Hand-over after the visit to a distributor who supplies schools, clinics and small laboratories.

They want a small, low-speed benchtop tube centrifuge to settle solids out of liquid samples. Their users have little bench and little money. They expect to take 20,000 a year, and it should leave our works at no more than 40 dollars.

What it must do:
- Spin six tubes at once, or fewer in opposite pairs or threes. It takes both of their tubes: 15 ml conical, 17 mm across and 120 mm long with caps up to 22 mm, and round-bottomed, 16 x 100 mm. A full tube weighs up to 25 g.
- Give at least 1,300 g at the tube's tip with either tube, and turn down to 200 g for delicate cells.
- End a run by itself after a set time of up to 45 minutes, with a sound, or run on until switched off.

Where it stands:
- On a smooth bench, stored under a shelf: at most 260 mm wide, 300 mm deep and 190 mm high, without its cord.
- It gets carried between rooms: at most 2.2 kg empty.
- Indoors, 5 to 40 °C, 220 V, 50 Hz, with a detachable cord that has the usual IEC C13 plug.

How it is treated:
- Tubes are filled by eye, so opposite ones differ by up to 1 g. It must not walk, and nothing may touch.
- Tubes break. 30 ml of spilled sample must reach neither live parts nor the bench.
- Whatever holds a tube must come out by hand, to be washed and steamed at 121 °C. The rest is wiped with 70% ethanol or dilute bleach.
- Users want to see that it has stopped before they open it. The cover must come off with one gloved hand, at no more than 10 N.

The designer's answer:

**What the tubes ask for**

1. *Speed.* I take 4000 rpm, or 419 rad/s. A tip 85 mm from the shaft then feels 419² × 0.085 / 9.81 = 1520 g. The low end, 200 g, needs about 1450 rpm.

2. *Loads.* A full tube of 25 g, with its centre taken 69 mm out, pulls 0.025 × 419² × 0.069 = 303 N. Its sleeve, 9.9 g at 58 mm, adds 101 N, so I take 404 N for each place; the 69 mm is generous, which covers the 2 g cushion. One gram of imbalance gives 12 N, turning 67 times a second, on a machine that weighs some 18 N. That decides the suspension.

**Fitting six long tubes under a shelf**

3. *Fixed angle, 35° from the shaft.* Swing-out buckets suit sediment, but six 22 mm caps need pivots at least 22 mm out, and 107 mm of tube lies beyond them. That makes 258 mm across before any clearance or wall, and the limit is 260. A steeper 25° brings the shorter tube's tip in to 71 mm, which gives only 1270 g. At 35° the tips run at 85 and 92 mm.

4. *Motor between the tubes.* The leaning sleeves leave a cone of free space, and the 45 x 64 mm motor stands in it. Stacked under the rotor, it would lift the sleeves by at least 47 mm, and the 172 mm machine would pass 190.

**Carrying 404 N in plastic**

5. *Rotor.* A machined or cast metal rotor would be stronger, but the cost aim favours one moulding in ABS. It is a smooth funnel with 4 mm walls and six sockets, which open both ways from a waist so that two mould halves can meet in them.

6. *Saddles.* Across its axis a sleeve is pushed with 404 × cos 35° = 331 N. Held only in its 7 mm socket, with the load centred 52 mm below that, its wall (section modulus 531 mm³) would bend to 331 × 52 / 531 = 32 MPa, about where polypropylene yields. So it also leans on a saddle in the rotor's band, 60 mm below its collar, and on another in the edge of the brim, 91 mm below. The brim is 192 mm across and 28 mm high, and keeps the band round when only two places are loaded.

7. *Sleeves.* They lift out and go in the steriliser, so they are autoclavable polypropylene. One bore serves both tubes: 17.5 mm under the collar, 17.2 at the round bottom. An EPDM cushion carries the round tube in its cup and lets the conical tip pass through.

8. *Cone drive.* A brass hub on the 8 mm shaft has a 20° cone, and a brass bush moulded into the rotor sits on it under an M8 cap nut. Metal on metal centres the rotor each time. The rotor turns anticlockwise from above, so if it slips while running up it winds the nut tighter.

**Living with tubes filled by eye**

9. *Soft mounts.* Motor and rotor stand on three rubber buffers, 10 x 15 mm, at 64 mm radius. By estimate the first critical speed lies between 640 and 1140 rpm, under the slowest spin asked for, and the next above 5000. A bolted-down motor would pass the 12 N straight to the case.

10. *A stop for the sway.* The motor has 3.5 mm round it in an air duct. The hub has 4.5 mm in its collar and the sleeves pass 5 mm from the spout's lip, the bowl's nearest point to them, so the can, which doesn't spin, should touch first. For the rotor itself I want 5 mm. Its crest passes 5.4 mm under the lid's lip, where a case 2 mm lower would leave 3.4, and its boss 5.1 mm from the bowl's collar, where a collar 0.5 mm higher would leave 4.7. Four suction feet, 36 mm across, hold the bench.

**Keeping spills from the mains**

11. *Guard bowl.* A polypropylene bowl lies between rotor and electrics. Its collar stands up round the hub, a foam ring closes its rim, and its trough holds an estimated 39 ml behind a spout's lip. Tipping the case to the left empties it. The rotor draws air from the base's vents along the motor and blows it out of the same spout.

12. *Low voltage at the motor.* A 220 V motor with a phase control saves the supply module, but puts mains on the speed control and the moving leads. I use a sealed 24 V, 40 W module and a chopper on one board, with 8 mm between mains and low-voltage copper. The rotor nut can be touched, so the motor bracket is earthed.

13. *Clockwork timer.* It opens the mains contact, rings a bell and has a stay-on position. It needs no display or program, which serves the cost aim.

**Case and cover**

14. *Moulded case.* The housing has about 0.145 m² of 2.5 mm skin: 0.4 kg in ABS, 1.0 kg in cast aluminium. The metal would take the machine past 2.2 kg. Flame-retardant ABS it is, for housing and base.

15. *Clear lid.* Polycarbonate shows the rotor. Two sprung fingers hold the lid, and a tab lifts it.

**Making 20,000 a year**

- Housing, base, bowl, lid, rotor, sleeves, knobs: injection moulded. This asks for even walls and draft; the sleeve's bore gets only 0.09° and a polished core.
- Cushions and feet: pressed in rubber, the feet round their bolts.
- Bracket: stamped flat, all holes in one stroke.
- Hub and bush: turned, each cone in one chucking with its body.
- Overlay: die-cut film.
- Speed board: etched and soldered. Wiring: cut and crimped.
- Bought: motor, buffers, timer, potentiometer, switch, inlet with fuse, foam tape, screws, stainless cap nut and washer.

**Order of assembly**

1. Bolt the feet to the base; fit inlet, board and buffers.
2. Join motor, bracket, earth stud and hub; screw them to the buffers and wire them.
3. Set the bowl on the base's posts, then rotor, washer and nut.
4. Fit seal, timer, potentiometer, overlay, knobs and switch to the housing.
5. Lay the housing in front, plug in its leads, lower it and drive four screws from below.
6. Add sleeves, cushions and lid. Set 4000 rpm at the trimmer through the base.

**Check against the brief**

- Six places, both tubes: met. The bore, 17.2 mm at its narrowest, takes the 17 and 16 mm tubes, and neighbouring 22 mm caps keep about 2 mm apart.
- 25 g tubes: to be tested; the rotor's stress is among the weak spots below.
- 1,300 g: 1520 g (16 x 100) and 1640 g (15 ml) at 4000 rpm. That the motor reaches this speed with six full tubes is to be tested.
- 200 g: the dial goes down to 500 rpm; speeds to be tested with the real motor.
- Timed run, sound, run-on: met, 60 minutes against 45.
- Size: met, 231 x 265 x 172 mm over button, knobs, inlet and lid, within 260 x 300 x 190.
- Mass: 1.7 kg specified, 1.86 kg by estimate; both meet 2.2, but leave out the lid lock, sway switch and wider lid. To be weighed with them.
- Supply and cord: met, C14 inlet for the C13 plug.
- 5 to 40 °C: to be tested; the motor's estimated rise is 30 K.
- 1 g imbalance: to be tested. Estimated sway is 0.7 mm, against 3.5 mm of room.
- 30 ml spill: 39 ml by estimate; to be tested.
- Washing and steam: sleeves and cushions lift out, in materials chosen for 121 °C; repeated cycles, ethanol and bleach to be tested. Wiping the bowl: not met.
- Seeing it stop: met, as the lid over the rotor is clear. Lid force: estimated at 3 to 5 N, against 10, for the lid as drawn; the wider one to be worked out and tested.
- 40 dollars: not costed; parts, moulds and labour must be priced at 20,000 a year before release. The moulded rotor and clockwork timer serve it; the lid lock, sway switch and wider lid work against it.

**Weak spots that stay open**

- There is no lid switch, brake or imbalance cut-out. The lid can be lifted while the rotor turns, so the machine does not meet IEC 61010-2-020 and can't be sold where that is required. The lid needs a lock that lets the motor run only when it is shut and opens only once the rotor stands still, also after the timer has cut the mains, and the motor a switch that cuts it off when it sways too far; both add to the cost.
- With two tubes the rotor's peak stress is estimated at 14 MPa. A third of yield then needs 42 MPa or more in a run at 40 °C, where ABS is weaker than at the 23 °C of data sheets. The rotor gets warmer than the room, as it draws its air past the motor; how warm is to be measured. Its drawing must ask the moulder for a grade that shows 42 MPa on test bars at that temperature, in PC/ABS if no ABS does. A rotor must also be burst at full speed in the closed case, with the wider lid and its lock on, to show that nothing gets out.
- With stiff buffers the first critical speed can fall on the dial's 1000 mark. Buffer stiffness must be measured; if the speed does fall there, the buffers must be softer or the dial must start above it.
- The rotor does not pass the mouth, so removing it means taking off the housing. To let users wipe spills and glass out of the bowl, mouth and lid must grow past the rotor's 192 mm; the lid's weight and pull then have to be worked out again, and it must be tried whether the rotor comes off its cone by hand.

**Still to be done**

The model that follows has none of these changes yet.

- Lid lock, sway switch, proof of the rotor's grade and burst trial: no release without them, as people could be hurt.
- Wider mouth: holds up the release too, since clinics can't clean up a broken tube without it.

design.py (build123d, millimetres) builds the pieces and their assembly, and ends with product, the parts list, where each made piece names the folder of its shop programs. Its other words: bodies: what moves as one, the first standing still; joins: how the copies of a body hold; joints: a tree, each at 0 in the pose drawn; after: joints that move first; holds_by: the pair that keeps a setting, or hand, or load; loose: taken away before the rest moves; flexible: thin and springy; order: each copy with the way it comes from, and how far; show: about six seconds of the product at work; comes_out: pulls right out; along: threaded on before the wire is fixed; yearly: how many are made in a year; spec: the ratings, loads, sizes and flows of such a product; harnesses: wires and cables with their ends, holds and runs, cut to length. Part 1 of 2:

FILE: design.py
"""Six-place benchtop tube centrifuge, 4000 rpm, with a clockwork timer and a chopper speed control."""
from functools import cache
from math import cos, degrees, radians, sin, tan

from build123d import *


UP = (Align.CENTER, Align.CENTER, Align.MIN)
DOWN = (Align.CENTER, Align.CENTER, Align.MAX)
WALL, DRAFT = 2.5, 1
LEAN = tan(radians(DRAFT))

# Housing
WIDTH, CORNER_R = 228, 14
BOTTOM_Z, SHOULDER_Z, DECK_Z, TOP_Z = 9, 94, 105, 161
BEVEL, EDGE_R = 25, 3
SHROUD_R, SHROUD_TOP_R, SHROUD_EDGE_R = 105, 65.5, 8
MOUTH_R, MOUTH_Z = 47.5, 156
BOSS_X, BOSS_W, BOSS_FRONT, BOSS_TOP_Z, BOSS_CORNER_R, BOSS_EDGE_R = 20.5, 136, -142, 77, 15, 3.5
SLOPE = 20
PANEL = Plane((BOSS_X, -131.5, 57.5), (1, 0, 0), (0, -cos(radians(SLOPE)), sin(radians(SLOPE))))
KNOB_PITCH = 74
TIMER_AT, POT_AT = (PANEL.location * Pos(side * KNOB_PITCH / 2, 0) for side in (-1, 1))
FRONT_POST, REAR_POST = (70, -94), (100, 64)  # case screws
POSTS = [(side * x, y) for x, y in (FRONT_POST, REAR_POST) for side in (-1, 1)]
POST_BORE, POST_WALL, SCREW_BOSS_D = 8, 2, 7
EAR_Z, BOWL_WALL = 88, 2
DRIP_R, DRIP_Z, DRIP_H, RIB = 101, 100, 7, 1.5  # a ring leads spray from the shroud into the bowl
SEAL_R, SEAL, SEAL_SQUEEZE = 102.7, 3, 1  # foam round that ring shuts the chamber off from the mains parts
CASE_PILOT, CASE_HOLE = 2.8, 3.9  # for 3.5 mm tapping screws


def polar(r, angle):
    return r * cos(radians(angle)), r * sin(radians(angle))


def on_wall(facing, along, z):
    """A place on the drafted outer wall that faces this many degrees from +x; its z points out and its y up."""
    return Rot(0, 0, facing) * Plane((WIDTH / 2 - (z - BOTTOM_Z) * LEAN, along, z), (0, 1, 0), (1, 0, LEAN)).location


SWITCH_AT, SWITCH_D = on_wall(0, -63, 48), 22
INLET_X, INLET_Z = 68, 34  # in the rear wall
INLET_AT = on_wall(90, -INLET_X, INLET_Z)
INLET_UNIT = INLET_AT * Rot(0, 0, 180)  # earth down, so that its terminals pass under the bowl
INLET_CUT, INLET_PANEL = (27.5, 32), 3  # IEC 60320 C14 with a fuse drawer
TONGUE_W, TONGUE_H, TONGUE_LAP = 43, 47, 4.5  # the base's tongue carries the inlet, and is keyed to the housing at its top
TONGUE_BACK = Plane(INLET_AT * Pos(0, 0, -INLET_PANEL) * Rot(1.5 * DRAFT, 0, 0))

# Lid, overlay, knobs, feet
LID_R, LID_RIM, LID_WALL, LIP_R, LIP_H = 56.5, 2.5, 2, 47.2, 6.5
CATCH_W, CATCH_T, CATCH_SLOT, BARB, BARB_RAMP = 6, 1, 1, 0.25, 0.6  # two fingers of the lip snap under the mouth's edge
DOME_R, DOME_H, DIMPLE_R, DIMPLE_DEPTH = 44, 10.5, 19, 3
TAB_W, TAB_R, TAB_DROP, TAB_ANGLE = 11, 73, 2.5, -14
LID_AT = Pos(0, 0, TOP_Z) * Rot(0, 0, TAB_ANGLE)
FILM, FILM_W, FILM_FOOT_W, FILM_TOP, FILM_BOTTOM = 0.5, 122, 110, 15.5, -23.5
KNOB_D, KNOB_H, KNOB_GAP, KNOB_WALL, KNOB_RIBS, RIB_H = 28, 11.5, 1.5, 1.5, 48, 7.5
SHAFT_D, SHAFT_FLAT, SHAFT_END, CRUSH = 6, 4.5, 11.5, 0.2  # flatted control shafts, and how far they crush the knobs' ribs
TIMER_STEP, POT_FIRST, POT_STEP, POT_TURN = 42, 45, 35, 300  # degrees: 10 min, the speed's first mark, 500 rpm, end stop
TIMER_ON, TIMER_TURN = -TIMER_STEP, 6 * TIMER_STEP  # one step back from zero it stays on
FOOT_D, FOOT_RIM, FOOT_NECK_D, FOOT_NECK_Z, FOOT_FLARE_R = 36, 2, 17, 7, 30
FOOT_HOLLOW = 2.5
FEET = [(x, y) for x in (-93, 93) for y in (-96, 96)]
FOOT_BOLT = Pos(0, 0, BOTTOM_Z - 1.5) * Rot(180, 0, 0)  # moulded in

# Rotor: a sleeve's collar seats at SEAT, and its axis leans TILT from the shaft
PLACES, TILT, SEAT_R, SEAT_Z, ROTOR_ANGLE = 6, 35, 32.5, 140.5, 0
SEAT = Pos(SEAT_R, 0, SEAT_Z) * Rot(0, -TILT, 0)
SEATS = [Rot(0, 0, ROTOR_ANGLE + k * 360 / PLACES) * SEAT for k in range(PLACES)]
DISH_Z, DISH_BLEND_R = 125.5, 5  # the funnel runs square to the sleeves, from its crest down to the nut
SEAT_SINK, SEAT_FLARE = 0.2, 38  # flat seats are sunk under the collars, and flare to leave the mould
ROTOR_WALL, SKIRT_OFFSET, RIB_Z = 4, 17.5, 118
SOCKET_L, SOCKET_PLAY, SOCKET_FLARE = 7, 0.15, 6
BAND_R, BAND_Z = 77, 94  # saddles in the band bear the sleeves' side load
BRIM_R, BRIM_T, BRIM_H = 96, 4.5, 28  # the turned-down brim keeps the band round when only two places are loaded, and saddles in its edge bear the sleeves' ends
COLLAR_D, COLLAR_H, SLEEVE_D = 25, 3.5, 21.5
SLEEVE_L, SLEEVE_DRAFT = 106, 0.5  # capped 15 ml tubes, 120 long, clear each other and the lid
SLEEVE_MOUTH = 19  # the collar's lead-in
SLEEVE_BORE, TIP_BORE = 17.5, 17.2  # under the collar and at the round bottom: the standard hole for both 15 ml and 16 x 100 tubes
SLEEVE_TAPER = tan(radians(SLEEVE_DRAFT))
TIP_Z = SLEEVE_D / 2 - SLEEVE_L
TIP_R = SLEEVE_D / 2 + TIP_Z * SLEEVE_TAPER
BORE_TAPER = (SLEEVE_BORE - TIP_BORE) / 2 / -TIP_Z
CUSHION_R, CUSHION_H, CUSHION_GRIP = TIP_BORE / 2, 9.5, 0.15
CUP_R, CUP_H, CUP_TIP_R = 6.7, 2, 2.8  # round tubes sit in the cushion's cup, and a conical tube's tip goes on through it
WASHER_T, LOCK_T, NUT_AF = 1.6, 0.9, 13
STUD_D, STUD_PITCH, STUD_HOLE = 8, 1.25, 8.5  # M8
BUSH_L, BUSH_D, BUSH_NECK_D, BUSH_NECK_L, KNURL_D, KNURL_L = 11.5, 15, 13, 2.5, 17, 3.5  # moulded into the rotor
ROTOR_BOSS_D, ROTOR_BOSS_Z = 22, 117
BUSH_Z, NUT_Z = DISH_Z - BUSH_L, DISH_Z + WASHER_T

MOTOR_D, MOTOR_L, MOTOR_Z, MOTOR_SHAFT, MOTOR_SHAFT_L, MOTOR_FLAT, MOTOR_HOLES = 45, 64, 100, 8, 15.5, 7.5, 30
HUB_D, HUB_Z, HUB_L, HUB_BORE_L, SET_SCREW_Z, SET_SCREW_L = 18, 113, 9, 12, -4.5, 5
CONE_D, CONE_L, CONE_ANGLE, STUD_END, RELIEF_D, RELIEF_L = 12.5, 11, 10, 22.5, 6.2, 2.5  # the cone centres and drives the rotor
BRACKET_T, ARM_W, MOUNT_R, EARTH = 3, 18, 64, (0, 38)
MOUNTS = [polar(MOUNT_R, angle) for angle in (90, 210, 330)]
MOTOR_SCREWS = [(-MOTOR_HOLES / 2, 0), (MOTOR_HOLES / 2, 0)]
MOTOR_BOSS = 14
BRACKET_HOLES = [((0, 0), MOTOR_BOSS), *[(p, 4.5) for p in (*MOUNTS, *MOTOR_SCREWS, EARTH)]]
BUFFER_D, BUFFER_H, BUFFER_SEAT = 10, 15, 2
MOTOR_FOOT_Z = MOTOR_Z - MOTOR_L
BRACKET_Z = MOTOR_FOOT_Z - BRACKET_T
BUFFER_Z = BRACKET_Z - BUFFER_H

# Guard bowl, base and board. The rotor draws air from the base's vents along the motor, and blows it out through the spout
BOWL_R, TROUGH_Z, BOWL_OFFSET = 103.5, 44, 16.5
BOWL_TOP_Z = DECK_Z - WALL - SEAL + SEAL_SQUEEZE
COLLAR_R, COLLAR_Z, PLATEAU_Z = 13.5, 112.5, 106  # the collar keeps spills off the motor
SWAY, DUCT_L = 3.5, 40  # the motor meets its air duct before anything that spins meets the bowl
SPOUT, SPOUT_L, SPOUT_W, SPOUT_WALL, SPOUT_Z = (-96, 0), 38, 7, 1.6, BOTTOM_Z - 2  # at the trough's outer side, and out through the base
WEIR_Z = 48  # the spout's lip: the trough holds a spill until the case is tipped to the left to pour it out
FLOOR_Z, BASE_PLAY, RIM_H, RIB_DEPTH, RING_RIB_D = BOTTOM_Z + WALL, 0.3, 7, 10, 18
BOARD_W, BOARD_L, BOARD_T, BOARD_AT, BOARD_PILOT_L = 110, 56, 1.6, (0, -80, 16), 5.5
BOARD_HOLES = [(x, y) for x in (-50, 50) for y in (-23, 23)]
BOARD_POSTS = [(BOARD_AT[0] + x, BOARD_AT[1] + y) for x, y in BOARD_HOLES]
TRIMMER, TRIMMER_HOLE = (5, -18), 4  # set from below through board and base, with the case shut
BRIDGES = [(78, 36), (78, -12)]  # for cable ties
BRIDGE_H, BRIDGE_GAP = 15, 8
VENT_W, VENT_PITCH = 3, 7
VENT_BANKS = [((0, -2), 5, 44), ((48, 38), 4, 34), ((-35, 88), 7, 30), ((22, 88), 3, 30), ((96, 12), 3, 70)]  # middle, slots, length
TOWERS = [*[(p, EAR_Z, WALL, POST_BORE, CASE_HOLE) for p in POSTS], *[(p, BUFFER_Z, BUFFER_SEAT, 9, 4.4) for p in MOUNTS]]  # place, top, roof, bore, hole

# Bought controls
TIMER_SCREWS = [(-15, -8), (15, -8)]  # under the overlay
POT_BUSH, POT_TAB = 10, 9.3
SHAFT_COLLAR = (0, 0, -WALL - 3)  # keeps each shaft in its unit
PANEL_HOLES = [(TIMER_AT, 8), *[(TIMER_AT * Pos(screw), 3.8) for screw in TIMER_SCREWS], (POT_AT, POT_BUSH + 0.6), (POT_AT * Pos(POT_TAB, 0), 3.5)]
POT_LUGS = [(x, -17.5, -WALL - 3.55) for x in (-5, 0, 5)]
TIMER_W = 42
TIMER_TABS = [(TIMER_W / 2, y, -WALL - 10) for y in (1, -11)]
BEZEL_D, BEZEL_H, RING_D, BUTTON_D, BUTTON_TRAVEL = 29, 3, 20, 16, 2.5
SWITCH_L = 18
SWITCH_TABS = [(-3, y, 3.5 - SWITCH_L) for y in (4.5, -4.5)]  # they point along the wall, clear of the bowl
INLET_L, INLET_PINS = 24, {"L": (-7, 3), "N": (7, 3), "PE": (0, 7)}  # IEC 60320: line on the left with earth up


def beside_sleeve(along, out):
    """(r, z) of a point so far down a sleeve's axis from its seat, and so far outside that axis."""
    point = (SEAT * Pos(out, 0, -along)).position
    return point.X, point.Z


def level_with(z, out):
    """(r, z) at this height on a line that runs beside a sleeve's axis."""
    r0, z0 = beside_sleeve(0, out)
    return r0 + (z0 - z) * tan(radians(TILT)), z


def tapered(d, height, draft=DRAFT):
    """Radii and height of a drafted post that is d across at its tip."""
    return d / 2 + height * tan(radians(draft)), d / 2, height


def cone_d(rise):
    """The hub's cone, so far above its shoulder."""
    return CONE_D - 2 * rise * tan(radians(CONE_ANGLE))


@cache
def form(inset=0):
    """The housing's solid form, or what lies inset inside its skin."""
    half = WIDTH / 2 - inset
    shoulder = SHOULDER_Z - inset * tan(radians(BEVEL / 2))
    with BuildPart() as box:
        with BuildSketch(Plane.XY.offset(BOTTOM_Z)):
            RectangleRounded(2 * half, 2 * half, CORNER_R - inset)
        extrude(amount=shoulder - BOTTOM_Z, taper=DRAFT)
        extrude(box.faces().sort_by(Axis.Z)[-1], amount=DECK_Z - inset - shoulder, taper=BEVEL)
        fillet(box.edges().group_by(Axis.Z)[-1], EDGE_R - inset)
    with BuildPart() as boss:
        with BuildSketch(Plane.XY.offset(BOTTOM_Z)):
            with Locations((BOSS_X, BOSS_FRONT / 2)):
                RectangleRounded(BOSS_W - 2 * inset, -BOSS_FRONT - 2 * inset, BOSS_CORNER_R - inset)
        extrude(amount=BOSS_TOP_Z - inset - BOTTOM_Z, taper=DRAFT)
        split(bisect_by=PANEL.offset(-inset), keep=Keep.BOTTOM)
        fillet(boss.faces().sort_by(Axis.Z)[-1].edges() + boss.faces().filter_by(PANEL)[0].edges(), BOSS_EDGE_R - inset)
    spread = (SHROUD_R - SHROUD_TOP_R) / (TOP_Z - DECK_Z)
    flank = lambda z: (SHROUD_R - (z - DECK_Z) * spread - inset * (1 + spread**2) ** 0.5, z)
    with BuildPart() as whole:
        with BuildSketch(Plane.XZ) as shroud:
            Polygon((0, DECK_Z - 3), flank(DECK_Z - 3), flank(TOP_Z - inset), (0, TOP_Z - inset), align=None)
            fillet(shroud.vertices().group_by(Axis.Y)[-1].sort_by(Axis.X)[-1], SHROUD_EDGE_R - inset)
        revolve()
        add([box.part, boss.part])
    return whole.part


def tongue(play=0):
    """Outline of the base's tongue, seen from behind."""
    with BuildSketch(Plane.XZ) as outline:
        with Locations((INLET_X, BOTTOM_Z)):
            Trapezoid(TONGUE_W + 2 * play, TONGUE_H + play, 90 - 2 * DRAFT, align=(Align.CENTER, Align.MIN))
    return outline.sketch


def plug_stops():
    """Two ribs that hang behind the tongue's top and take the push of the cord's plug."""
    foot = BOTTOM_Z + TONGUE_H - TONGUE_LAP
    with BuildPart() as ribs:
        with BuildSketch(Plane((INLET_X, WIDTH / 2, foot))):
            with GridLocations(18, 0, 2, 1):
                Rectangle(RIB - 0.2, 18)
        extrude(amount=DECK_Z - foot, taper=-0.5)
    return ribs.part


def make_housing():
    with BuildPart() as housing:
        add(form())
        add(form(WALL), mode=Mode.SUBTRACT)
        with Locations((0, 0, MOUTH_Z)):  # the mouth's turned-down edge
            Cylinder(MOUTH_R + 2, TOP_Z - MOUTH_Z - 1, align=UP)
            Cone(MOUTH_R, MOUTH_R + (TOP_Z - MOUTH_Z) * LEAN, TOP_Z - MOUTH_Z, align=UP, mode=Mode.SUBTRACT)
        fillet(housing.edges().group_by(Axis.Z)[-1].sort_by(SortBy.RADIUS)[0], 2)
        with Locations(Pos(0, 0, DRIP_Z + DRIP_H) * Rot(180, 0, 0)):
            Cone(*tapered(2 * (DRIP_R + RIB), DRIP_H), align=UP)
            Cone(DRIP_R - DRIP_H * LEAN, DRIP_R, DRIP_H, align=UP, mode=Mode.SUBTRACT)
        add(plug_stops() & form(WALL / 2))
        boss_h = DECK_Z - WALL - EAR_Z - BOWL_WALL
        with Locations(*[Pos(x, y, DECK_Z - WALL) * Rot(180, 0, 0) for x, y in POSTS]):
            Cone(*tapered(SCREW_BOSS_D, boss_h, 0.5), align=UP)
            Cone(CASE_PILOT / 2 - boss_h * LEAN / 2, CASE_PILOT / 2, boss_h, align=UP, mode=Mode.SUBTRACT)
        for place, d in PANEL_HOLES:  # level, as the slide draws
            with Locations(place * Pos(0, 0, -WALL / 2) * Rot(SLOPE, 0, 0)):
                Hole(d / 2, 2 * WALL)
        with Locations(*[TIMER_AT * Pos(screw) for screw in TIMER_SCREWS]):  # countersinks
            Cone(1.4, 3.4, 2, align=DOWN, mode=Mode.SUBTRACT)
        with Locations(SWITCH_AT):
            Hole(SWITCH_D / 2 + 0.15, WALL + 0.1)
        extrude(Pos(0, WIDTH / 2) * tongue(BASE_PLAY), amount=INLET_PANEL + 2 * BASE_PLAY, both=True, mode=Mode.SUBTRACT)
    return housing.part


def make_seal():  # as sold; the bowl's rim sinks into it
    return washer(2 * (SEAL_R + SEAL), 2 * SEAL_R, SEAL)


def make_base():
    with BuildPart() as base:
        for inset, z, lean, mode in ((WALL + BASE_PLAY, BOTTOM_Z, DRAFT, Mode.ADD), (WALL + BASE_PLAY + 2.2, FLOOR_Z, -DRAFT, Mode.SUBTRACT)):
            for middle, w, l, r in (((0, 0), WIDTH, WIDTH, CORNER_R), ((BOSS_X, BOSS_FRONT / 2), BOSS_W, -BOSS_FRONT, BOSS_CORNER_R)):
                with BuildSketch(Plane.XY.offset(z)):
                    with Locations(middle):
                        RectangleRounded(w - 2 * inset, l - 2 * inset, r - inset)
                extrude(amount=RIM_H, taper=lean, mode=mode)
        reach = WIDTH / 2 - WALL - 1.5
        rear, left, right = MOUNTS
        ribs = [((-reach, left[1]), (reach, left[1])), POSTS[2:], (rear, (0, reach)), (rear, left), (rear, right), (left, POSTS[0]), (right, POSTS[1])]
        for start, end in ribs:  # they tie the buffers to each other and to the posts
            run = Vector(end) - Vector(start)
            with BuildSketch(Plane(Vector(*start, FLOOR_Z) + run / 2, x_dir=run, z_dir=(0, 0, 1))):
                Rectangle(run.length, RIB)
            extrude(amount=RIB_DEPTH, taper=DRAFT)
        with Locations(*[(x, y, FLOOR_Z) for x, y in MOUNTS]):  # and go round each buffer
            Cone(*tapered(RING_RIB_D + 2.4, RIB_DEPTH), align=UP)
            Cone(RING_RIB_D / 2 - RIB_DEPTH * LEAN, RING_RIB_D / 2, RIB_DEPTH, align=UP, mode=Mode.SUBTRACT)
        for (x, y), top, roof, bore, hole in TOWERS:
            with Locations((x, y, BOTTOM_Z)):
                Cone(*tapered(bore + 2 * POST_WALL, top - BOTTOM_Z), align=UP)
                Cone(*tapered(bore, top - roof - BOTTOM_Z), align=UP, mode=Mode.SUBTRACT)
                Hole(hole / 2, top)
        with Locations(*[(x, y, FLOOR_Z) for x, y in BOARD_POSTS]):
            Cone(*tapered(6, BOARD_AT[2] - FLOOR_Z), align=UP)
        with Locations(*[(x, y, BOARD_AT[2]) for x, y in BOARD_POSTS]):
            Hole(1.15, BOARD_PILOT_L)
        with Locations(*[(x, y, BOTTOM_Z) for x, y in FEET]):
            Hole(2.2, WALL)
        with Locations((BOARD_AT[0] + TRIMMER[0], BOARD_AT[1] + TRIMMER[1], BOTTOM_Z)):
            Hole(TRIMMER_HOLE / 2, WALL)
        for x, y in BRIDGES:  # each over a window that forms its underside
            with BuildSketch(Plane((x, y, FLOOR_Z))):
                Rectangle(BRIDGE_GAP / 2, BRIDGE_GAP + 4)
            extrude(amount=BRIDGE_H, taper=DRAFT)
            add(Pos(x, y) * bridge_window(), mode=Mode.SUBTRACT)
        with BuildSketch(Plane.XY.offset(BOTTOM_Z)):
            for middle, count, length in VENT_BANKS:
                with Locations(middle):
                    with GridLocations(VENT_PITCH, 0, count, 1):
                        SlotOverall(length, VENT_W, rotation=90)
            add(spout_outline(SPOUT_WALL + 0.6))
        extrude(amount=WALL, mode=Mode.SUBTRACT)
        with Locations((INLET_X, WIDTH / 2, FLOOR_Z)):  # the tongue takes the rim's place
            Box(TONGUE_W - 2, 12, RIM_H, align=UP, mode=Mode.SUBTRACT)
        add(inlet_wall())
    return base.part


def bridge_window():
    with BuildPart() as window:
        with BuildSketch(Plane.XY.offset(BOTTOM_Z)):
            Rectangle(BRIDGE_GAP, BRIDGE_GAP)
        extrude(amount=WALL + BRIDGE_H - 2, taper=3)
    return window.part


def inlet_wall():
    """The base's tongue: it fills the housing's notch, and two gussets reach up behind the housing's wall to take the pull of the cord's plug."""
    with BuildPart() as wall:
        extrude(Pos(0, WIDTH / 2) * tongue(), amount=2 * WALL, both=True)
        split(bisect_by=Plane(INLET_AT), keep=Keep.BOTTOM)
        split(bisect_by=TONGUE_BACK, keep=Keep.TOP)
        for side in (-1, 1):
            with BuildPart() as gusset:
                with BuildSketch(Plane((INLET_X + side * (TONGUE_W / 2 - 4), WIDTH / 2 - 11, FLOOR_Z))):
                    Rectangle(2.2, 18)
                extrude(amount=TONGUE_H + TONGUE_LAP - WALL, taper=0.5)
                split(bisect_by=Plane((0, WIDTH / 2 - 18, FLOOR_Z), z_dir=(0, -1, 0.18)), keep=Keep.BOTTOM)
                with Locations(INLET_AT * Pos(0, BOTTOM_Z + TONGUE_H - INLET_Z, -WALL - BASE_PLAY)):
                    Box(TONGUE_W, TONGUE_H, WALL, align=(Align.CENTER, Align.MIN, Align.MIN), mode=Mode.SUBTRACT)
        with BuildSketch(Plane.XZ.offset(-WIDTH / 2)):
            with Locations((INLET_X, INLET_Z)):
                RectangleRounded(*INLET_CUT, 1.5)
        extrude(amount=2 * INLET_PANEL, mode=Mode.SUBTRACT)
    return wall.part


@cache
def basin(inset=0):
    """The room that the bowl holds, or that room grown by inset into the bowl's wall."""
    rim = BOWL_R + inset
    with BuildPart() as room:
        with BuildSketch(Plane.XZ) as profile:
            ridge, foot = (level_with(z - inset, -BOWL_OFFSET - inset) for z in (PLATEAU_Z, TROUGH_Z))
            corner = (rim - (EAR_Z - TROUGH_Z) * LEAN, TROUGH_Z - inset)
            top = rim + (BOWL_TOP_Z - EAR_Z) * LEAN * (-0.6 if inset == BOWL_WALL else 0.6)  # above the ears the wall tapers
            Polygon((0, PLATEAU_Z + 2 - inset), ridge, foot, corner, (rim, EAR_Z), (top, BOWL_TOP_Z), (BOWL_R - 10, BOWL_TOP_Z), (BOWL_R - 10, COLLAR_Z), (0, COLLAR_Z), align=None)
            for point, r in ((ridge, 6 - inset), (foot, 4 + inset), (corner, 12 + inset)):
                fillet(profile.vertices().sort_by_distance(point)[0], r)
        revolve()
    return room.part


def spout_outline(grow=0):
    with BuildSketch() as outline:
        with Locations(SPOUT):
            SlotOverall(SPOUT_L + 2 * grow, SPOUT_W + 2 * grow, rotation=90)
    return outline.sketch


def spout(grow, top):
    with BuildPart() as tube:
        extrude(Pos(0, 0, SPOUT_Z) * spout_outline(grow), amount=top - SPOUT_Z, taper=-0.6)
    return tube.part


def make_bowl():
    duct_r = MOTOR_D / 2 + SWAY
    with BuildPart() as bowl:
        with Locations(Pos(0, 0, PLATEAU_Z) * Rot(180, 0, 0)):
            Cone(*tapered(2 * (duct_r + 1.7), DUCT_L, 0.5), align=UP)
            Cone(duct_r, duct_r + DUCT_L * LEAN / 2, DUCT_L, align=UP, mode=Mode.SUBTRACT)
        add(basin(BOWL_WALL))
        with BuildSketch(Plane.XY.offset(EAR_Z)):
            for x, y in POSTS:
                SlotCenterPoint((0.9 * x, 0.9 * y), (x, y), 17)
            with Locations(*POSTS):
                Circle(CASE_HOLE / 2 + 0.3, mode=Mode.SUBTRACT)
        extrude(amount=BOWL_WALL)
        for z, turn, d in ((EAR_Z, 180, POST_BORE + 2 * POST_WALL), (EAR_Z + BOWL_WALL, 0, SCREW_BOSS_D)):  # funnels find the base's posts and the housing's bosses
            with Locations(*[Pos(x, y, z) * Rot(turn, 0, 0) for x, y in POSTS]):
                Cone(*tapered(d + 4, 3), align=UP)
                Cone(d / 2 + 0.3, d / 2 + 1, 3, align=UP, mode=Mode.SUBTRACT)
        add(spout(SPOUT_WALL, WEIR_Z + 2))
        add(basin(), mode=Mode.SUBTRACT)
        extrude(Pos(0, 0, TROUGH_Z - 1) * spout_outline(SPOUT_WALL + 0.3), amount=WEIR_Z - TROUGH_Z + 1, taper=DRAFT)
        with Locations((0, 0, PLATEAU_Z)):
            Cone(*tapered(2 * (COLLAR_R + 1.6), COLLAR_Z - PLATEAU_Z), align=UP)
        with Locations((0, 0, MOTOR_Z)):
            Cone(*tapered(2 * COLLAR_R, COLLAR_Z - MOTOR_Z), align=UP, mode=Mode.SUBTRACT)
        add(spout(0, WEIR_Z + 4), mode=Mode.SUBTRACT)
    return bowl.part


@cache
def cap(inset=0):
    """The rotor's solid form (funnel, skirt and band), or what lies inset under its skin."""
    crest = beside_sleeve(inset - SEAT_SINK, SKIRT_OFFSET - inset)
    floor_z, band_r, slope = DISH_Z - inset, BAND_R - inset, tan(radians(TILT))
    foot = (crest[0] - (crest[1] - floor_z) / slope, floor_z)
    knee = (band_r, crest[1] - (band_r - crest[0]) / slope)
    with BuildPart() as solid:
        with BuildSketch(Plane.XZ) as profile:
            Polygon((0, BAND_Z), (band_r + (knee[1] - BAND_Z) * LEAN, BAND_Z), knee, crest, foot, (0, floor_z), align=None)
            for point, r in ((foot, DISH_BLEND_R + inset), (crest, 1.5 if inset else 4), (knee, 8 - inset)):
                fillet(profile.vertices().sort_by_distance(point)[0], r)
        revolve()
    return solid.part


def socket(grow=0):  # a sleeve's room; in the dish it flares both ways from a waist, so that cavity and core draw straight out of it
    bore = lambda depth: SLEEVE_D / 2 + SOCKET_PLAY + grow - depth * SLEEVE_TAPER
    flared = lambda depth: (bore(SOCKET_L / 2) + abs(depth - SOCKET_L / 2) * tan(radians(SOCKET_FLARE)), -depth)
    with BuildPart() as room:
        with BuildSketch(Plane.XZ):
            Polygon((0, 0), flared(0), flared(SOCKET_L / 2), flared(SOCKET_L), (bore(SOCKET_L), -SOCKET_L), (bore(SLEEVE_L), -SLEEVE_L), (0, -SLEEVE_L), align=None)
        revolve()
    return room.part


def make_rotor():
    with BuildPart() as hollow:  # what is left open under the dish
        add(cap(ROTOR_WALL))
        with Locations(Pos(0, 0, DISH_Z) * Rot(180, 0, 0)):
            Cone(*tapered(ROTOR_BOSS_D, DISH_Z - ROTOR_BOSS_Z), align=UP, mode=Mode.SUBTRACT)
        with Locations(*[seat * Pos(0, 0, -SOCKET_L) for seat in SEATS]):  # the sockets' rims
            Cone(COLLAR_D / 2, COLLAR_D / 2 + 4.8, 6, align=UP, mode=Mode.SUBTRACT)
        with BuildSketch(Plane.XY.offset(RIB_Z)):  # ribs run from the boss to the sleeves, which lie on them at rest
            with PolarLocations(ROTOR_BOSS_D / 2 - 1, PLACES, ROTOR_ANGLE):
                Rectangle(26, 1.8, align=(Align.MIN, Align.CENTER))
        extrude(amount=SEAT_Z - RIB_Z, taper=-0.6, mode=Mode.SUBTRACT)
    with BuildPart() as brim:
        with BuildSketch(Plane.XZ) as profile:
            top, lean, inner = BAND_Z + BRIM_T, BRIM_H * LEAN, BRIM_R - BRIM_T
            Polygon((0, BAND_Z), (inner, BAND_Z), (inner + lean, top - BRIM_H), (BRIM_R, top - BRIM_H), (BRIM_R - lean, top), (0, top), align=None)
            for point, r in (((inner, BAND_Z), 2), ((BRIM_R, top), 3.5)):
                fillet(profile.vertices().sort_by_distance(point)[0], r)
        revolve()
    with BuildPart() as rotor:
        add([cap(), brim.part])
        fillet(rotor.edges().filter_by(GeomType.CIRCLE).filter_by_position(Axis.Z, top - 0.01, top + 0.01).sort_by(SortBy.RADIUS)[0], 2)
        with Locations(*SEATS):
            Cone(COLLAR_D / 2 + SOCKET_PLAY, COLLAR_D / 2 + SOCKET_PLAY + 2 * tan(radians(SEAT_FLARE)), 2, align=UP, mode=Mode.SUBTRACT)
        add(hollow.part, mode=Mode.SUBTRACT)
        add([seat * socket() for seat in SEATS], mode=Mode.SUBTRACT)
        add(Pos(0, 0, BUSH_Z) * bush_blank(), mode=Mode.SUBTRACT)
    return rotor.part


def bush_blank():
    with BuildPart() as blank:
        Cylinder(BUSH_NECK_D / 2, BUSH_L, align=UP)
        with Locations((0, 0, BUSH_L - BUSH_NECK_L)):
            Cylinder(BUSH_D / 2, BUSH_L - BUSH_NECK_L, align=DOWN)
            Cylinder(KNURL_D / 2, KNURL_L, align=DOWN)  # knurled
    return blank.part


def make_bush():
    with BuildPart() as bush:
        add(bush_blank())
        Cone(cone_d(BUSH_Z - HUB_Z) / 2, cone_d(DISH_Z - HUB_Z) / 2, BUSH_L, align=UP, mode=Mode.SUBTRACT)
        Hole(STUD_HOLE / 2)
    return bush.part


def make_sleeve():
    with BuildPart() as sleeve:
        with BuildSketch(Plane.XZ) as profile:
            with BuildLine():
                Polyline((TIP_R, TIP_Z), (SLEEVE_D / 2, 0), (COLLAR_D / 2, 0), (COLLAR_D / 2, COLLAR_H), (SLEEVE_MOUTH / 2, COLLAR_H), (SLEEVE_BORE / 2, 0), (CUSHION_R, TIP_Z))
                CenterArc((0, TIP_Z), CUSHION_R, 0, -90)
                Line((0, TIP_Z - CUSHION_R), (0, TIP_Z - TIP_R))
                CenterArc((0, TIP_Z), TIP_R, 0, -90)
            make_face()
            fillet(profile.vertices().group_by(Axis.Y)[-1], 1.3)  # a round bead, and the tube's lead-in
        revolve()
    return sleeve.part


def make_cushion():  # about the centre of the sleeve's round bottom; its skirt grips the bore
    with BuildPart() as cushion:
        Sphere(CUSHION_R, arc_size2=0, align=DOWN)
        Cone(CUSHION_R, CUSHION_R + CUSHION_H * BORE_TAPER + CUSHION_GRIP, CUSHION_H, align=UP)
        with Locations((0, 0, CUSHION_H - CUP_H)):
            Cone(CUP_R, CUSHION_R - 0.7, CUP_H, align=UP, mode=Mode.SUBTRACT)
            Cone(CUP_TIP_R, CUP_R, CUSHION_R + CUSHION_H - CUP_H, align=DOWN, mode=Mode.SUBTRACT)
    return cushion.part


def make_lid():
    crown, floor = (DIMPLE_R, DOME_H), (0, DOME_H - DIMPLE_DEPTH)
    down = lambda point: (point[0], point[1] - LID_WALL)
    with BuildPart() as lid:
        with BuildSketch(Plane.XZ) as profile:
            with BuildLine():
                TangentArc(floor, crown, tangent=(1, 0))
                RadiusArc(crown, (DOME_R, LID_RIM), 90)
                Polyline((DOME_R, LID_RIM), (LID_R, LID_RIM), (LID_R, 0), (LIP_R, 0), (LIP_R - 0.4, -LIP_H), (LIP_R - 2, -LIP_H), (LIP_R - 2.4, 0), (DOME_R - 0.5, LID_RIM - LID_WALL))
                RadiusArc((DOME_R - 0.5, LID_RIM - LID_WALL), down(crown), -88)
                TangentArc(down(floor), down(crown), tangent=(1, 0))
                Line(down(floor), floor)
            make_face()
            for point, r in ((crown, 10), (down(crown), 8), ((LID_R, LID_RIM), 1.2), ((DOME_R, LID_RIM), 3)):
                fillet(profile.vertices().sort_by_distance(point)[0], r)
        revolve()
        add(lid_tab())
        with PolarLocations(LIP_R, 2, 90):
            Box(8, CATCH_W + 2 * CATCH_SLOT, LIP_H, align=DOWN, mode=Mode.SUBTRACT)
        with PolarLocations(0, 2, 90):
            add(lid_catch())
    return lid.part


def lid_catch():
    """A finger of the lip, whose barb's upper ramp bears on the mouth's lower edge."""
    edge, slope = MOUTH_Z - TOP_Z, BARB / BARB_RAMP
    arc = degrees(CATCH_W / LIP_R)
    with BuildPart() as catch:
        with BuildSketch(Plane.XZ.rotated((0, 0, -arc / 2))):
            Polygon((LIP_R - CATCH_T - 0.1, 0), (LIP_R - CATCH_T, -LIP_H), (LIP_R, -LIP_H), (MOUTH_R + BARB, edge - BARB_RAMP), (LIP_R, edge + (MOUTH_R - LIP_R) / slope), (LIP_R, 0), align=None)
        revolve(revolution_arc=arc)
    return catch.part


def tab_line(z):
    """The tab runs out level, cranks down over the shroud's shoulder and ends level."""
    return [(LID_R - 3, z), (TAB_R - 9.5, z), (TAB_R - 4.5, z - TAB_DROP), (TAB_R, z - TAB_DROP)]


def lid_tab():
    with BuildPart() as tab:
        with BuildSketch(Plane.XZ) as side:
            Polygon(*tab_line(0), *tab_line(LID_WALL)[::-1], align=None)
            fillet(side.vertices().filter_by_position(Axis.X, LID_R, TAB_R - 1), 4)
        extrude(amount=TAB_W, both=True)
        with BuildSketch() as plan:
            Circle(LID_R - 0.1)
            Rectangle(TAB_R, TAB_W, align=(Align.MIN, Align.CENTER))
            fillet(plan.vertices().filter_by(lambda v: abs(v.Y) > 1), 2.5)
        extrude(amount=2 * TAB_DROP, both=True, mode=Mode.INTERSECT)
    return tab.part


def overlay_outline():
    with BuildSketch() as film:
        with BuildLine():
            Line((0, FILM_TOP), (FILM_W / 2, FILM_TOP))
            TangentArc((FILM_W / 2, FILM_TOP), (FILM_W / 2, 0), tangent=(0.02, -1))
            TangentArc((FILM_W / 2, 0), (FILM_FOOT_W / 2, FILM_BOTTOM), tangent=(-0.02, -1))
            Line((FILM_FOOT_W / 2, FILM_BOTTOM), (0, FILM_BOTTOM))
            mirror(about=Plane.YZ)
        make_face()
        fillet(film.vertices().group_by(Axis.Y)[-1].filter_by(lambda v: abs(v.X) > 1), 2.5)
        fillet(film.vertices().group_by(Axis.Y)[0].filter_by(lambda v: abs(v.X) > 1), 6)
    return film.sketch


def make_overlay():
    with BuildPart() as overlay:
        with BuildSketch():
            add(overlay_outline())
            with GridLocations(KNOB_PITCH, 0, 2, 1):
                Circle(8.5, mode=Mode.SUBTRACT)
            with PolarLocations(KNOB_PITCH / 2 + KNOB_D / 2 + 4.5, 2):  # the dials' index marks are cut through
                RegularPolygon(3, 3, rotation=180, mode=Mode.SUBTRACT)
        extrude(amount=FILM)
    return overlay.part


def knob(index, long_ticks, short_ticks):
    """A ribbed knob with ticks at these angles from its index mark."""
    with BuildPart() as part:
        Cone(*tapered(KNOB_D - 1, KNOB_H), align=UP)
        fillet(part.edges().group_by(Axis.Z)[-1], 1)
        with PolarLocations(KNOB_D / 2 - 0.45, KNOB_RIBS):
            Cone(*tapered(1.1, RIB_H), align=UP)
        with Locations((0, 0, KNOB_H)):
            Cone(6.5, 5.5, 0.5, align=UP)
        Cone(*tapered(KNOB_D - 1 - 2 * KNOB_WALL, KNOB_H - KNOB_WALL), align=UP, mode=Mode.SUBTRACT)
        hub_l = 6.5
        with Locations(Pos(0, 0, KNOB_H - KNOB_WALL) * Rot(180, 0, 0)):
            Cone(*tapered(SHAFT_D + 2.6, hub_l), align=UP)
        with BuildSketch(Plane.XY.offset(KNOB_H - KNOB_WALL)):  # for a 6 mm flatted shaft
            Circle(SHAFT_D / 2 + 0.05)
            with Locations((0, SHAFT_FLAT)):
                Rectangle(SHAFT_D, SHAFT_D, mode=Mode.SUBTRACT)
            with PolarLocations(SHAFT_D / 2 - CRUSH + 0.4, 3, 200, 140, endpoint=True):  # crush ribs hold the shaft to the flat
                Circle(0.4, mode=Mode.SUBTRACT)
        extrude(amount=-hub_l, taper=-0.6, mode=Mode.SUBTRACT)
        with BuildSketch(Plane.XY.offset(KNOB_H)):
            SlotArc(CenterArc((0, 0), 7.6, index + long_ticks[0], long_ticks[-1] - long_ticks[0], mode=Mode.PRIVATE), 0.4)
            for ticks, length in ((long_ticks, 2.4), (short_ticks, 1.5)):
                with Locations(*[Rot(0, 0, index + angle) * Pos(7.3 + length / 2, 0) for angle in ticks]):
                    Rectangle(length, 0.5)
        extrude(amount=-0.3, mode=Mode.SUBTRACT)
    return part.part


def make_timer_knob():
    return knob(180, range(TIMER_ON, TIMER_TURN + 1, TIMER_STEP), range(TIMER_STEP // 2, TIMER_TURN, TIMER_STEP))


def make_speed_knob():
    marks = range(POT_FIRST, POT_TURN, POT_STEP)
    return knob(0, [0, *marks[1::2]], marks[::2])


def make_foot():
    with BuildPart() as foot:
        with BuildSketch(Plane.XZ) as profile:
            with BuildLine():
                lip, rim, neck = (FOOT_D / 2 - 1, 0), (FOOT_D / 2 - 0.5, FOOT_RIM), (FOOT_NECK_D / 2, FOOT_NECK_Z)
                Polyline(lip, (FOOT_D / 2, 0), rim)
                RadiusArc(rim, neck, FOOT_FLARE_R)
                Polyline(neck, (FOOT_NECK_D / 2, BOTTOM_Z), (0, BOTTOM_Z), (0, FOOT_HOLLOW))
                TangentArc((0, FOOT_HOLLOW), lip, tangent=(1, 0))  # the cup's hollow
            make_face()
            for point, r in ((rim, 1), (neck, 1.5)):
                fillet(profile.vertices().sort_by_distance(point)[0], r)
        revolve()
        add(FOOT_BOLT * make_foot_bolt(), mode=Mode.SUBTRACT)
    return foot.part


def make_hub():
    with BuildPart() as hub:
        Cylinder(HUB_D / 2, HUB_L, align=DOWN)
        chamfer(hub.edges().group_by(Axis.Z)[0], 0.5)
        Cone(CONE_D / 2, cone_d(CONE_L) / 2, CONE_L, align=UP)
        Cylinder(RELIEF_D / 2, CONE_L + RELIEF_L, align=UP)
        with Locations((0, 0, CONE_L + RELIEF_L)):
            Cylinder(STUD_D / 2, STUD_END - CONE_L - RELIEF_L, align=UP)  # M8
        chamfer(hub.edges().group_by(Axis.Z)[-1], 0.9)
        with Locations((0, 0, -HUB_L)):
            Cylinder(MOTOR_SHAFT / 2, HUB_BORE_L, align=UP, mode=Mode.SUBTRACT)  # reamed H7
            Cylinder(MOTOR_SHAFT / 2 - 0.1, HUB_BORE_L + 1, align=UP, mode=Mode.SUBTRACT)
        with Locations(Pos(0, 0, SET_SCREW_Z) * Rot(0, 90, 0)):
            Cylinder(2, HUB_D, align=UP, mode=Mode.SUBTRACT)  # M4
    return hub.part


def bracket_outline():
    with BuildSketch() as plate:
        Circle(MOTOR_D / 2 + 1.5)
        for x, y in MOUNTS:
            SlotCenterPoint((x / 2, y / 2), (x, y), ARM_W)
        fillet(plate.vertices().filter_by(lambda v: Vector(v).length < MOTOR_D), 8)
    return plate.sketch


def make_bracket():
    with BuildPart() as bracket:
        with BuildSketch():
            add(bracket_outline())
            for at, d in BRACKET_HOLES:
                with Locations(at):
                    Circle(d / 2, mode=Mode.SUBTRACT)
        extrude(amount=BRACKET_T)
    return bracket.part


def make_board():
    with BuildPart() as board:
        with BuildSketch():
            RectangleRounded(BOARD_W, BOARD_L, 2)
            with Locations(*BOARD_HOLES):
                Circle(1.6, mode=Mode.SUBTRACT)
            with Locations(TRIMMER):
                Circle(TRIMMER_HOLE / 2, mode=Mode.SUBTRACT)
        extrude(amount=BOARD_T)
    return board.part


# Bought units. Those in the housing have their origin on its outer face.
def make_motor():
    with BuildPart() as motor:
        Cylinder(MOTOR_D / 2, MOTOR_L, align=DOWN)
        fillet(motor.edges().filter_by(GeomType.CIRCLE), 1.5)
        with Locations((0, 0, -MOTOR_L / 2)):
            Cylinder(MOTOR_BOSS / 2 - 0.1, MOTOR_L + 6)  # bearing bosses
        Hole(MOTOR_SHAFT / 2 + 0.05, MOTOR_L - 4)
        with Locations(*[(x, y, -MOTOR_L) for x, y in MOTOR_SCREWS]):
            Hole(2, 7.5)
    return motor.part


def make_motor_shaft():
    with BuildPart() as shaft:
        with Locations((0, 0, MOTOR_SHAFT_L)):
            Cylinder(MOTOR_SHAFT / 2 - 0.01, MOTOR_SHAFT_L + MOTOR_L - 4.1, align=DOWN)
        with Locations((MOTOR_FLAT, 0, MOTOR_SHAFT_L)):
            Box(MOTOR_SHAFT, MOTOR_SHAFT, 10, align=DOWN, mode=Mode.SUBTRACT)
    return shaft.part


def make_buffer_plate():
    with BuildPart() as plate:
        Cylinder(BUFFER_D / 2 - 0.3, 1.2, align=UP)
        Cylinder(3, 5.5, align=UP)
        Cylinder(2, 4.7, align=UP, mode=Mode.SUBTRACT)
    return plate.part


def make_buffer_rubber():
    with BuildPart() as rubber:
        with Locations((0, 0, BUFFER_H / 2)):
            Cylinder(BUFFER_D / 2, BUFFER_H - 2.4)
        with Locations((0, 0, 0), (0, 0, BUFFER_H)):
            Cylinder(3.02, 11.04, mode=Mode.SUBTRACT)
    return rubber.part


def make_timer():
    with BuildPart() as timer:
        with BuildSketch(Plane.XY.offset(-WALL)):
            with Locations((0, -5)):
                RectangleRounded(TIMER_W, 38, 6)
        extrude(amount=-16)
        with Locations((0, -9, -WALL - 16)):
            Cylinder(13, 6, align=DOWN)  # bell
        fillet(timer.edges().group_by(Axis.Z)[0], 4)
        with Locations(*TIMER_TABS):
            Box(16, 0.8, 4.8)
        Hole(SHAFT_D / 2 + 0.06, WALL + 8)
        with Locations(SHAFT_COLLAR):
            Hole(SHAFT_D / 2 + 1.1, 0.6)
        with Locations(*TIMER_SCREWS):
            Hole(1.5, WALL + 7)
    return timer.part


def make_control_shaft():
    with BuildPart() as shaft:
        with Locations((0, 0, SHAFT_END)):
            Cylinder(SHAFT_D / 2, SHAFT_END + WALL + 5, align=DOWN)
        with Locations(SHAFT_COLLAR):
            Cylinder(SHAFT_D / 2 + 1, 1)
        with Locations((0, SHAFT_FLAT, SHAFT_END)):
            Box(SHAFT_D, SHAFT_D, 7, align=DOWN, mode=Mode.SUBTRACT)
    return shaft.part


def make_pot():
    with BuildPart() as pot:
        with Locations((0, 0, -WALL)):
            Cylinder(10, 9.5, align=DOWN)
            Cylinder(POT_BUSH / 2, 7, align=UP)
            with Locations((0, -6.25, -2.6)):
                Box(14, 12.5, 1.4)
            with Locations((POT_TAB, 0, 0.5)):
                Box(0.9, 2.4, 2)
        with Locations(*POT_LUGS):
            Box(2.2, 10, 0.5, align=(Align.CENTER, Align.MIN, Align.CENTER))
        Hole(SHAFT_D / 2 + 0.06, WALL + 5.1)
        with Locations(SHAFT_COLLAR):
            Hole(SHAFT_D / 2 + 1.1, 0.6)
    return pot.part

def make_switch():
    with BuildPart() as switch:
        Cone(BEZEL_D / 2, BEZEL_D / 2 - 0.5, BEZEL_H, align=UP)
        chamfer(switch.edges().group_by(Axis.Z)[-1], 1)
        Cylinder(SWITCH_D / 2, 10, align=DOWN)
        with Locations((4.5, 0)):
            Box(5, 15, SWITCH_L, align=DOWN)
        with Locations(*SWITCH_TABS):
            Box(10, 4.8, 0.8)
        with Locations((0, 0, BEZEL_H)):
            CounterBoreHole(BUTTON_D / 2 + 0.1, RING_D / 2, 2, 5 + BUTTON_TRAVEL)
    return switch.part


def make_switch_ring():
    with BuildPart() as ring:
        with Locations((0, 0, BEZEL_H - 2)):
            Cylinder(RING_D / 2, 2.4, align=UP)
        Hole(BUTTON_D / 2 + 0.1)
        chamfer(ring.edges().group_by(Axis.Z)[-1], 0.4)
    return ring.part


def make_switch_button():
    with BuildPart() as button:
        with Locations((0, 0, BEZEL_H - 5)):
            Cylinder(BUTTON_D / 2, 5.5, align=UP)
        fillet(button.edges().group_by(Axis.Z)[-1], 0.5)
    return button.part


def make_inlet():  # IEC 60320 C14
    with BuildPart() as inlet:
        with BuildSketch():
            RectangleRounded(31, 36, 2)
        extrude(amount=3)
        with BuildSketch():
            RectangleRounded(INLET_CUT[0] - 0.4, INLET_CUT[1] - 0.4, 2.3)
        extrude(amount=-INLET_L)
        with BuildSketch(Plane.XY.offset(3)):
            Polygon((-12.3, -3.3), (12.3, -3.3), (12.3, 8.3), (7.3, 13.3), (-7.3, 13.3), (-12.3, 8.3), align=None)
        extrude(amount=-16.5, mode=Mode.SUBTRACT)
        for pin, (x, y) in INLET_PINS.items():
            with Locations((x, y, -14)):
                Box(2, 4, 15.5 if pin == "PE" else 12.5, align=UP)
        with Locations(*[(x, y, -INLET_L) for x, y in INLET_PINS.values()]):
            Box(0.8, 6.3, 16)
        for side in (-1, 1):  # snaps
            with BuildSketch(Plane.XZ):
                Polygon(*[(side * (INLET_CUT[0] / 2 + x), -INLET_PANEL - z) for x, z in ((-0.5, 0.1), (0.7, 0.1), (-0.5, 7))], align=None)
            extrude(amount=4, both=True)
        with BuildSketch(Plane.XY.offset(3)):  # fuse drawer
            with Locations((0, -10.2)):
                Rectangle(24, 8)
                Rectangle(23, 7, mode=Mode.SUBTRACT)
        extrude(amount=-1.5, mode=Mode.SUBTRACT)
    return inlet.part


def pan_screw(d, length, head_d, head_h, point=0):
    with BuildPart() as screw:
        Cylinder(head_d / 2, head_h, align=UP)
        fillet(screw.edges().group_by(Axis.Z)[-1], head_h / 2)
        Cylinder(d / 2, length - point, align=DOWN)
        if point:
            with Locations((0, 0, -length)):
                Cone(d / 10, d / 2, point, align=UP)
        with Locations((0, 0, head_h)):
            for angle in (0, 90):
                Box(d, d / 5, head_h, rotation=(0, 0, angle), mode=Mode.SUBTRACT)
    return screw.part


def hexagon(flats, height, bore=0):
    with BuildPart() as nut:
        with BuildSketch():
            RegularPolygon(flats / 2, 6, major_radius=False)
            if bore:
                Circle(bore / 2, mode=Mode.SUBTRACT)
        extrude(amount=height)
    return nut.part


def make_cap_nut():  # DIN 1587 M8
    with BuildPart() as nut:
        add(hexagon(NUT_AF, 6.4))
        Cylinder(6.15, 16, align=UP)
        fillet(nut.edges().group_by(Axis.Z)[-1], 6.1)
        Hole(STUD_D / 2, 9.6)
    return nut.part


def make_foot_bolt():
    with BuildPart() as bolt:
        add(hexagon(7, 2.8))
        Cylinder(2, 10, align=DOWN)
    return bolt.part


def make_timer_screw():
    with BuildPart() as screw:
        Cone(1.5, 3.36, 1.86, align=DOWN)
        Cylinder(1.5, 8, align=DOWN)
        add(Pos(0, 0, -1.5) * hexagon(2, 1.5), mode=Mode.SUBTRACT)
    return screw.part


def make_set_screw():
    with BuildPart() as screw:
        Cylinder(2, SET_SCREW_L, align=DOWN)
        chamfer(screw.edges().group_by(Axis.Z)[0], 0.45)
        add(Pos(0, 0, -2.3) * hexagon(2, 2.3), mode=Mode.SUBTRACT)
    return screw.part


def washer(outside, bore, thickness, split=0):
    with BuildPart() as ring:
        Cylinder(outside / 2, thickness, align=UP)
        Hole(bore / 2)
        if split:
            with Locations(Location((outside / 2, 0, thickness / 2), (30, 0, 0))):
                Box(outside / 2, split, 4 * thickness, mode=Mode.SUBTRACT)
    return ring.part


if __name__ == "__main__":
    over = Rot(180, 0, 0)
    foot, foot_bolt, sleeve, cushion = make_foot(), make_foot_bolt(), make_sleeve(), make_cushion()
    plate, rubber, shaft, nut, timer_screw = make_buffer_plate(), make_buffer_rubber(), make_control_shaft(), hexagon(7, 3.2, 4), make_timer_screw()
    m4x6, m4x8, m4x14 = (pan_screw(4, length, 8, 3.1) for length in (6, 8, 14))
    bracket_screws = [*[Pos(x, y, BRACKET_Z) * over for x, y in MOTOR_SCREWS], *[Pos(x, y, MOTOR_FOOT_Z) for x, y in MOUNTS]]
    lock = washer(7.6, 4.6, LOCK_T, 0.3)
    case_screw, board_screw = pan_screw(3.5, 16, 6.6, 2.9, 2.8), pan_screw(2.9, 6.5, 5.5, 2.4, 2.3)
    assembly = Compound(children=[
        Location() * make_base(),  # Base-1
        Location() * make_housing(),  # Housing-1
        Location() * make_bowl(),  # Bowl-1
        Pos(0, 0, DECK_Z - WALL - SEAL) * make_seal(),  # Bowl seal-1
        LID_AT * make_lid(),  # Lid-1
        *[Pos(x, y) * foot for x, y in FEET],  # Foot
        *[Pos(x, y) * FOOT_BOLT * foot_bolt for x, y in FEET],  # Foot bolt
        *[Pos(x, y, FLOOR_Z) * nut for x, y in FEET],  # Foot nut
        *[Pos(x, y, EAR_Z - WALL) * over * case_screw for x, y in POSTS],  # Case screw
        *[Pos(x, y, BUFFER_Z) * plate for x, y in MOUNTS],  # Buffer lower plate
        *[Pos(x, y, BUFFER_Z) * rubber for x, y in MOUNTS],  # Buffer rubber
        *[Pos(x, y, BRACKET_Z) * over * plate for x, y in MOUNTS],  # Buffer upper plate
        *[Pos(x, y, BUFFER_Z - BUFFER_SEAT) * over * m4x6 for x, y in MOUNTS],  # Buffer screw
        Pos(0, 0, BRACKET_Z) * make_bracket(),  # Bracket-1
        Pos(0, 0, MOTOR_Z) * make_motor(),  # Motor-1
        Pos(0, 0, MOTOR_Z) * make_motor_shaft(),  # Motor shaft-1
        *[place * lock for place in bracket_screws],  # Lock washer
        Pos(*EARTH, MOTOR_FOOT_Z + 4) * lock,  # Lock washer-6
        *[place * Pos(0, 0, LOCK_T) * m4x8 for place in bracket_screws],  # Bracket screw
        Pos(*EARTH, BRACKET_Z) * over * m4x14,  # Earth stud-1
        *[Pos(*EARTH, MOTOR_FOOT_Z + rise) * nut for rise in (0, 4 + LOCK_T)],  # Earth nut
        Pos(0, 0, HUB_Z) * make_hub(),  # Hub-1
        Pos(MOTOR_FLAT - MOTOR_SHAFT / 2 + SET_SCREW_L, 0, HUB_Z + SET_SCREW_Z) * Rot(0, 90, 0) * make_set_screw(),  # Set screw-1
        Location() * make_rotor(),  # Rotor-1
        Pos(0, 0, BUSH_Z) * make_bush(),  # Rotor bush-1
        Pos(0, 0, DISH_Z) * washer(16, 8.4, WASHER_T),  # Rotor washer-1
        Pos(0, 0, NUT_Z) * make_cap_nut(),  # Rotor nut-1
        *[seat * sleeve for seat in SEATS],  # Sleeve
        *[seat * Pos(0, 0, TIP_Z) * cushion for seat in SEATS],  # Cushion
        Pos(BOARD_AT) * make_board(),  # Speed board-1
        *[Pos(x, y, BOARD_AT[2] + BOARD_T) * board_screw for x, y in BOARD_POSTS],  # Board screw
        INLET_UNIT * make_inlet(),  # Inlet-1
        PANEL.location * make_overlay(),  # Overlay-1
        TIMER_AT * make_timer(),  # Timer-1
        TIMER_AT * shaft,  # Timer shaft-1
        *[TIMER_AT * Pos(x, y) * timer_screw for x, y in TIMER_SCREWS],  # Timer screw
        TIMER_AT * Pos(0, 0, KNOB_GAP) * make_timer_knob(),  # Timer knob-1
        POT_AT * make_pot(),  # Potentiometer-1
        POT_AT * shaft,  # Potentiometer shaft-1
        POT_AT * hexagon(14, 3, POT_BUSH),  # Potentiometer nut-1
        POT_AT * Pos(0, 0, KNOB_GAP) * make_speed_knob(),  # Speed knob-1
        SWITCH_AT * make_switch(),  # Switch-1
        SWITCH_AT * make_switch_ring(),  # Switch ring-1
        SWITCH_AT * make_switch_button(),  # Switch button-1
        SWITCH_AT * Pos(0, 0, -WALL - 3) * hexagon(25, 3, SWITCH_D),  # Switch nut-1
    ])


def at(place, *point):
    """A point of a placed piece, in the product's frame."""
    return [round(v, 3) for v in (place * Pos(*point or (0, 0, 0))).position]


def way(place, *direction):
    return at(Location((0, 0, 0), place.orientation), *direction or (0, 0, 1))


def copies(name, count, first=1):
    return [f"{name}-{k}" for k in range(first, first + count)]


def put(names, side=(0, 0, 1), travel=30):
    return {"put": [names] if isinstance(names, str) else names, "from": list(side), "travel": travel}


def thread(male, d, pitch, start, end):
    return {"male": male, "d": d, "pitch": pitch, "from": list(start), "to": list(end)}


def made(folder, material, finish, **more):
    return {"folder": folder, "material": material, "finish": finish, **more}


def unit(name, material, finish, grams, *threads):
    return {"bought": name, "material": material, "finish": finish, "grams": grams, **({"threads": list(threads)} if threads else {})}


def act(name, joint, move, grip, place, by, curve, **more):
    moved = {"joint": joint, "from": move[0], "to": move[1]} if joint else {}
    return {"act": name, **moved, "grip": grip, "at": list(place), "hold": "Base-1", "by": by, "curve": curve, "source": "worked", **more}


RPM, NUT_TURNS, LID_LIFT, SLEEVE_PULL = 4000, 7, 120, 110
NUT_FLAT, TAB_TIP = (0, NUT_AF / 2, NUT_Z + 4), at(LID_AT, TAB_R - 2, 0, 1 - TAB_DROP)
MOTOR = "permanent-magnet DC motor 45 x 64, 24 V 40 W 4000 rpm, shaft 8, rear mounting, ball bearings, thermal cut-out"
BUFFER = "rubber buffer mount 10 x 15 M4, 40 Shore A, two tapped holes"
TIMER = "clockwork timer 60 min with bell and stay-on position, plastic shaft, contact 250 V 6 A"
POT = "rotary potentiometer 20 mm, 47k linear, plastic case, D shaft, M10 bush and nut"
SWITCH = "latching push switch 22 mm, 250 V 6 A, plastic"
OUT, BELOW, RIGHT = way(TIMER_AT), (0, 0, -1), way(SWITCH_AT)
BEHIND, LEFT = way(TIMER_AT, 0, 0, -1), way(SWITCH_AT, 0, 0, -1)

product = {
    "name": "Benchtop tube centrifuge, six places, 4000 rpm",
    "yearly": 20000,
    "pieces": {
        "Housing": made("housing", "ABS V0", "#e4e4e0 plastic"),
        "Base": made("base", "ABS V0", "#e4e4e0 plastic"),
        "Bowl": made("bowl", "PP V0", "black plastic"),
        "Bowl seal": unit("self-adhesive closed-cell EPDM foam tape 3 x 3, 655 long", "foam", "black foam", 0.8),
        "Lid": made("lid", "PC", "#1030f0 clear"),
        "Rotor": made("rotor", "ABS", "#d23c28 plastic"),  # grade still to be proved: 42 MPa at the rotor's temperature in a 40 °C room, or PC/ABS
        "Sleeve": made("sleeve", "PP medical", "#45464c plastic"),  # the grade of lab tubes: it is autoclaved, and strips off a nearly straight core
        "Cushion": made("cushion", "rubber EPDM", "black rubber"),
        "Foot": made("foot", "rubber NBR", "black rubber"),
        "Timer knob": made("timer_knob", "ABS", "white plastic"),
        "Speed knob": made("speed_knob", "ABS", "white plastic"),
        "Overlay": made("overlay", "PC", "black plastic"),
        "Bracket": made("bracket", "aluminium 5052-H32", "aluminium"),
        "Hub": made("hub", "brass C360", "brass", threads=[thread(True, STUD_D, STUD_PITCH, (0, 0, CONE_L + RELIEF_L), (0, 0, STUD_END)), thread(False, 4, 0.7, (HUB_D / 2, 0, SET_SCREW_Z), (MOTOR_SHAFT / 2, 0, SET_SCREW_Z))]),
        "Rotor bush": made("rotor_bush", "brass C360", "brass"),
        "Speed board": made("speed_board", "FR4", "green plastic"),
        "Motor": unit(MOTOR, "steel", "zinc steel", 400, *[thread(False, 4, 0.7, (x, y, -MOTOR_L), (x, y, 7.5 - MOTOR_L)) for x, y in MOTOR_SCREWS]),
        "Motor shaft": unit(MOTOR, "steel", "steel", 30),
        "Buffer lower plate": unit(BUFFER, "zinc steel", "zinc steel", 1.2, thread(False, 4, 0.7, (0, 0, 0), (0, 0, 4.7))),
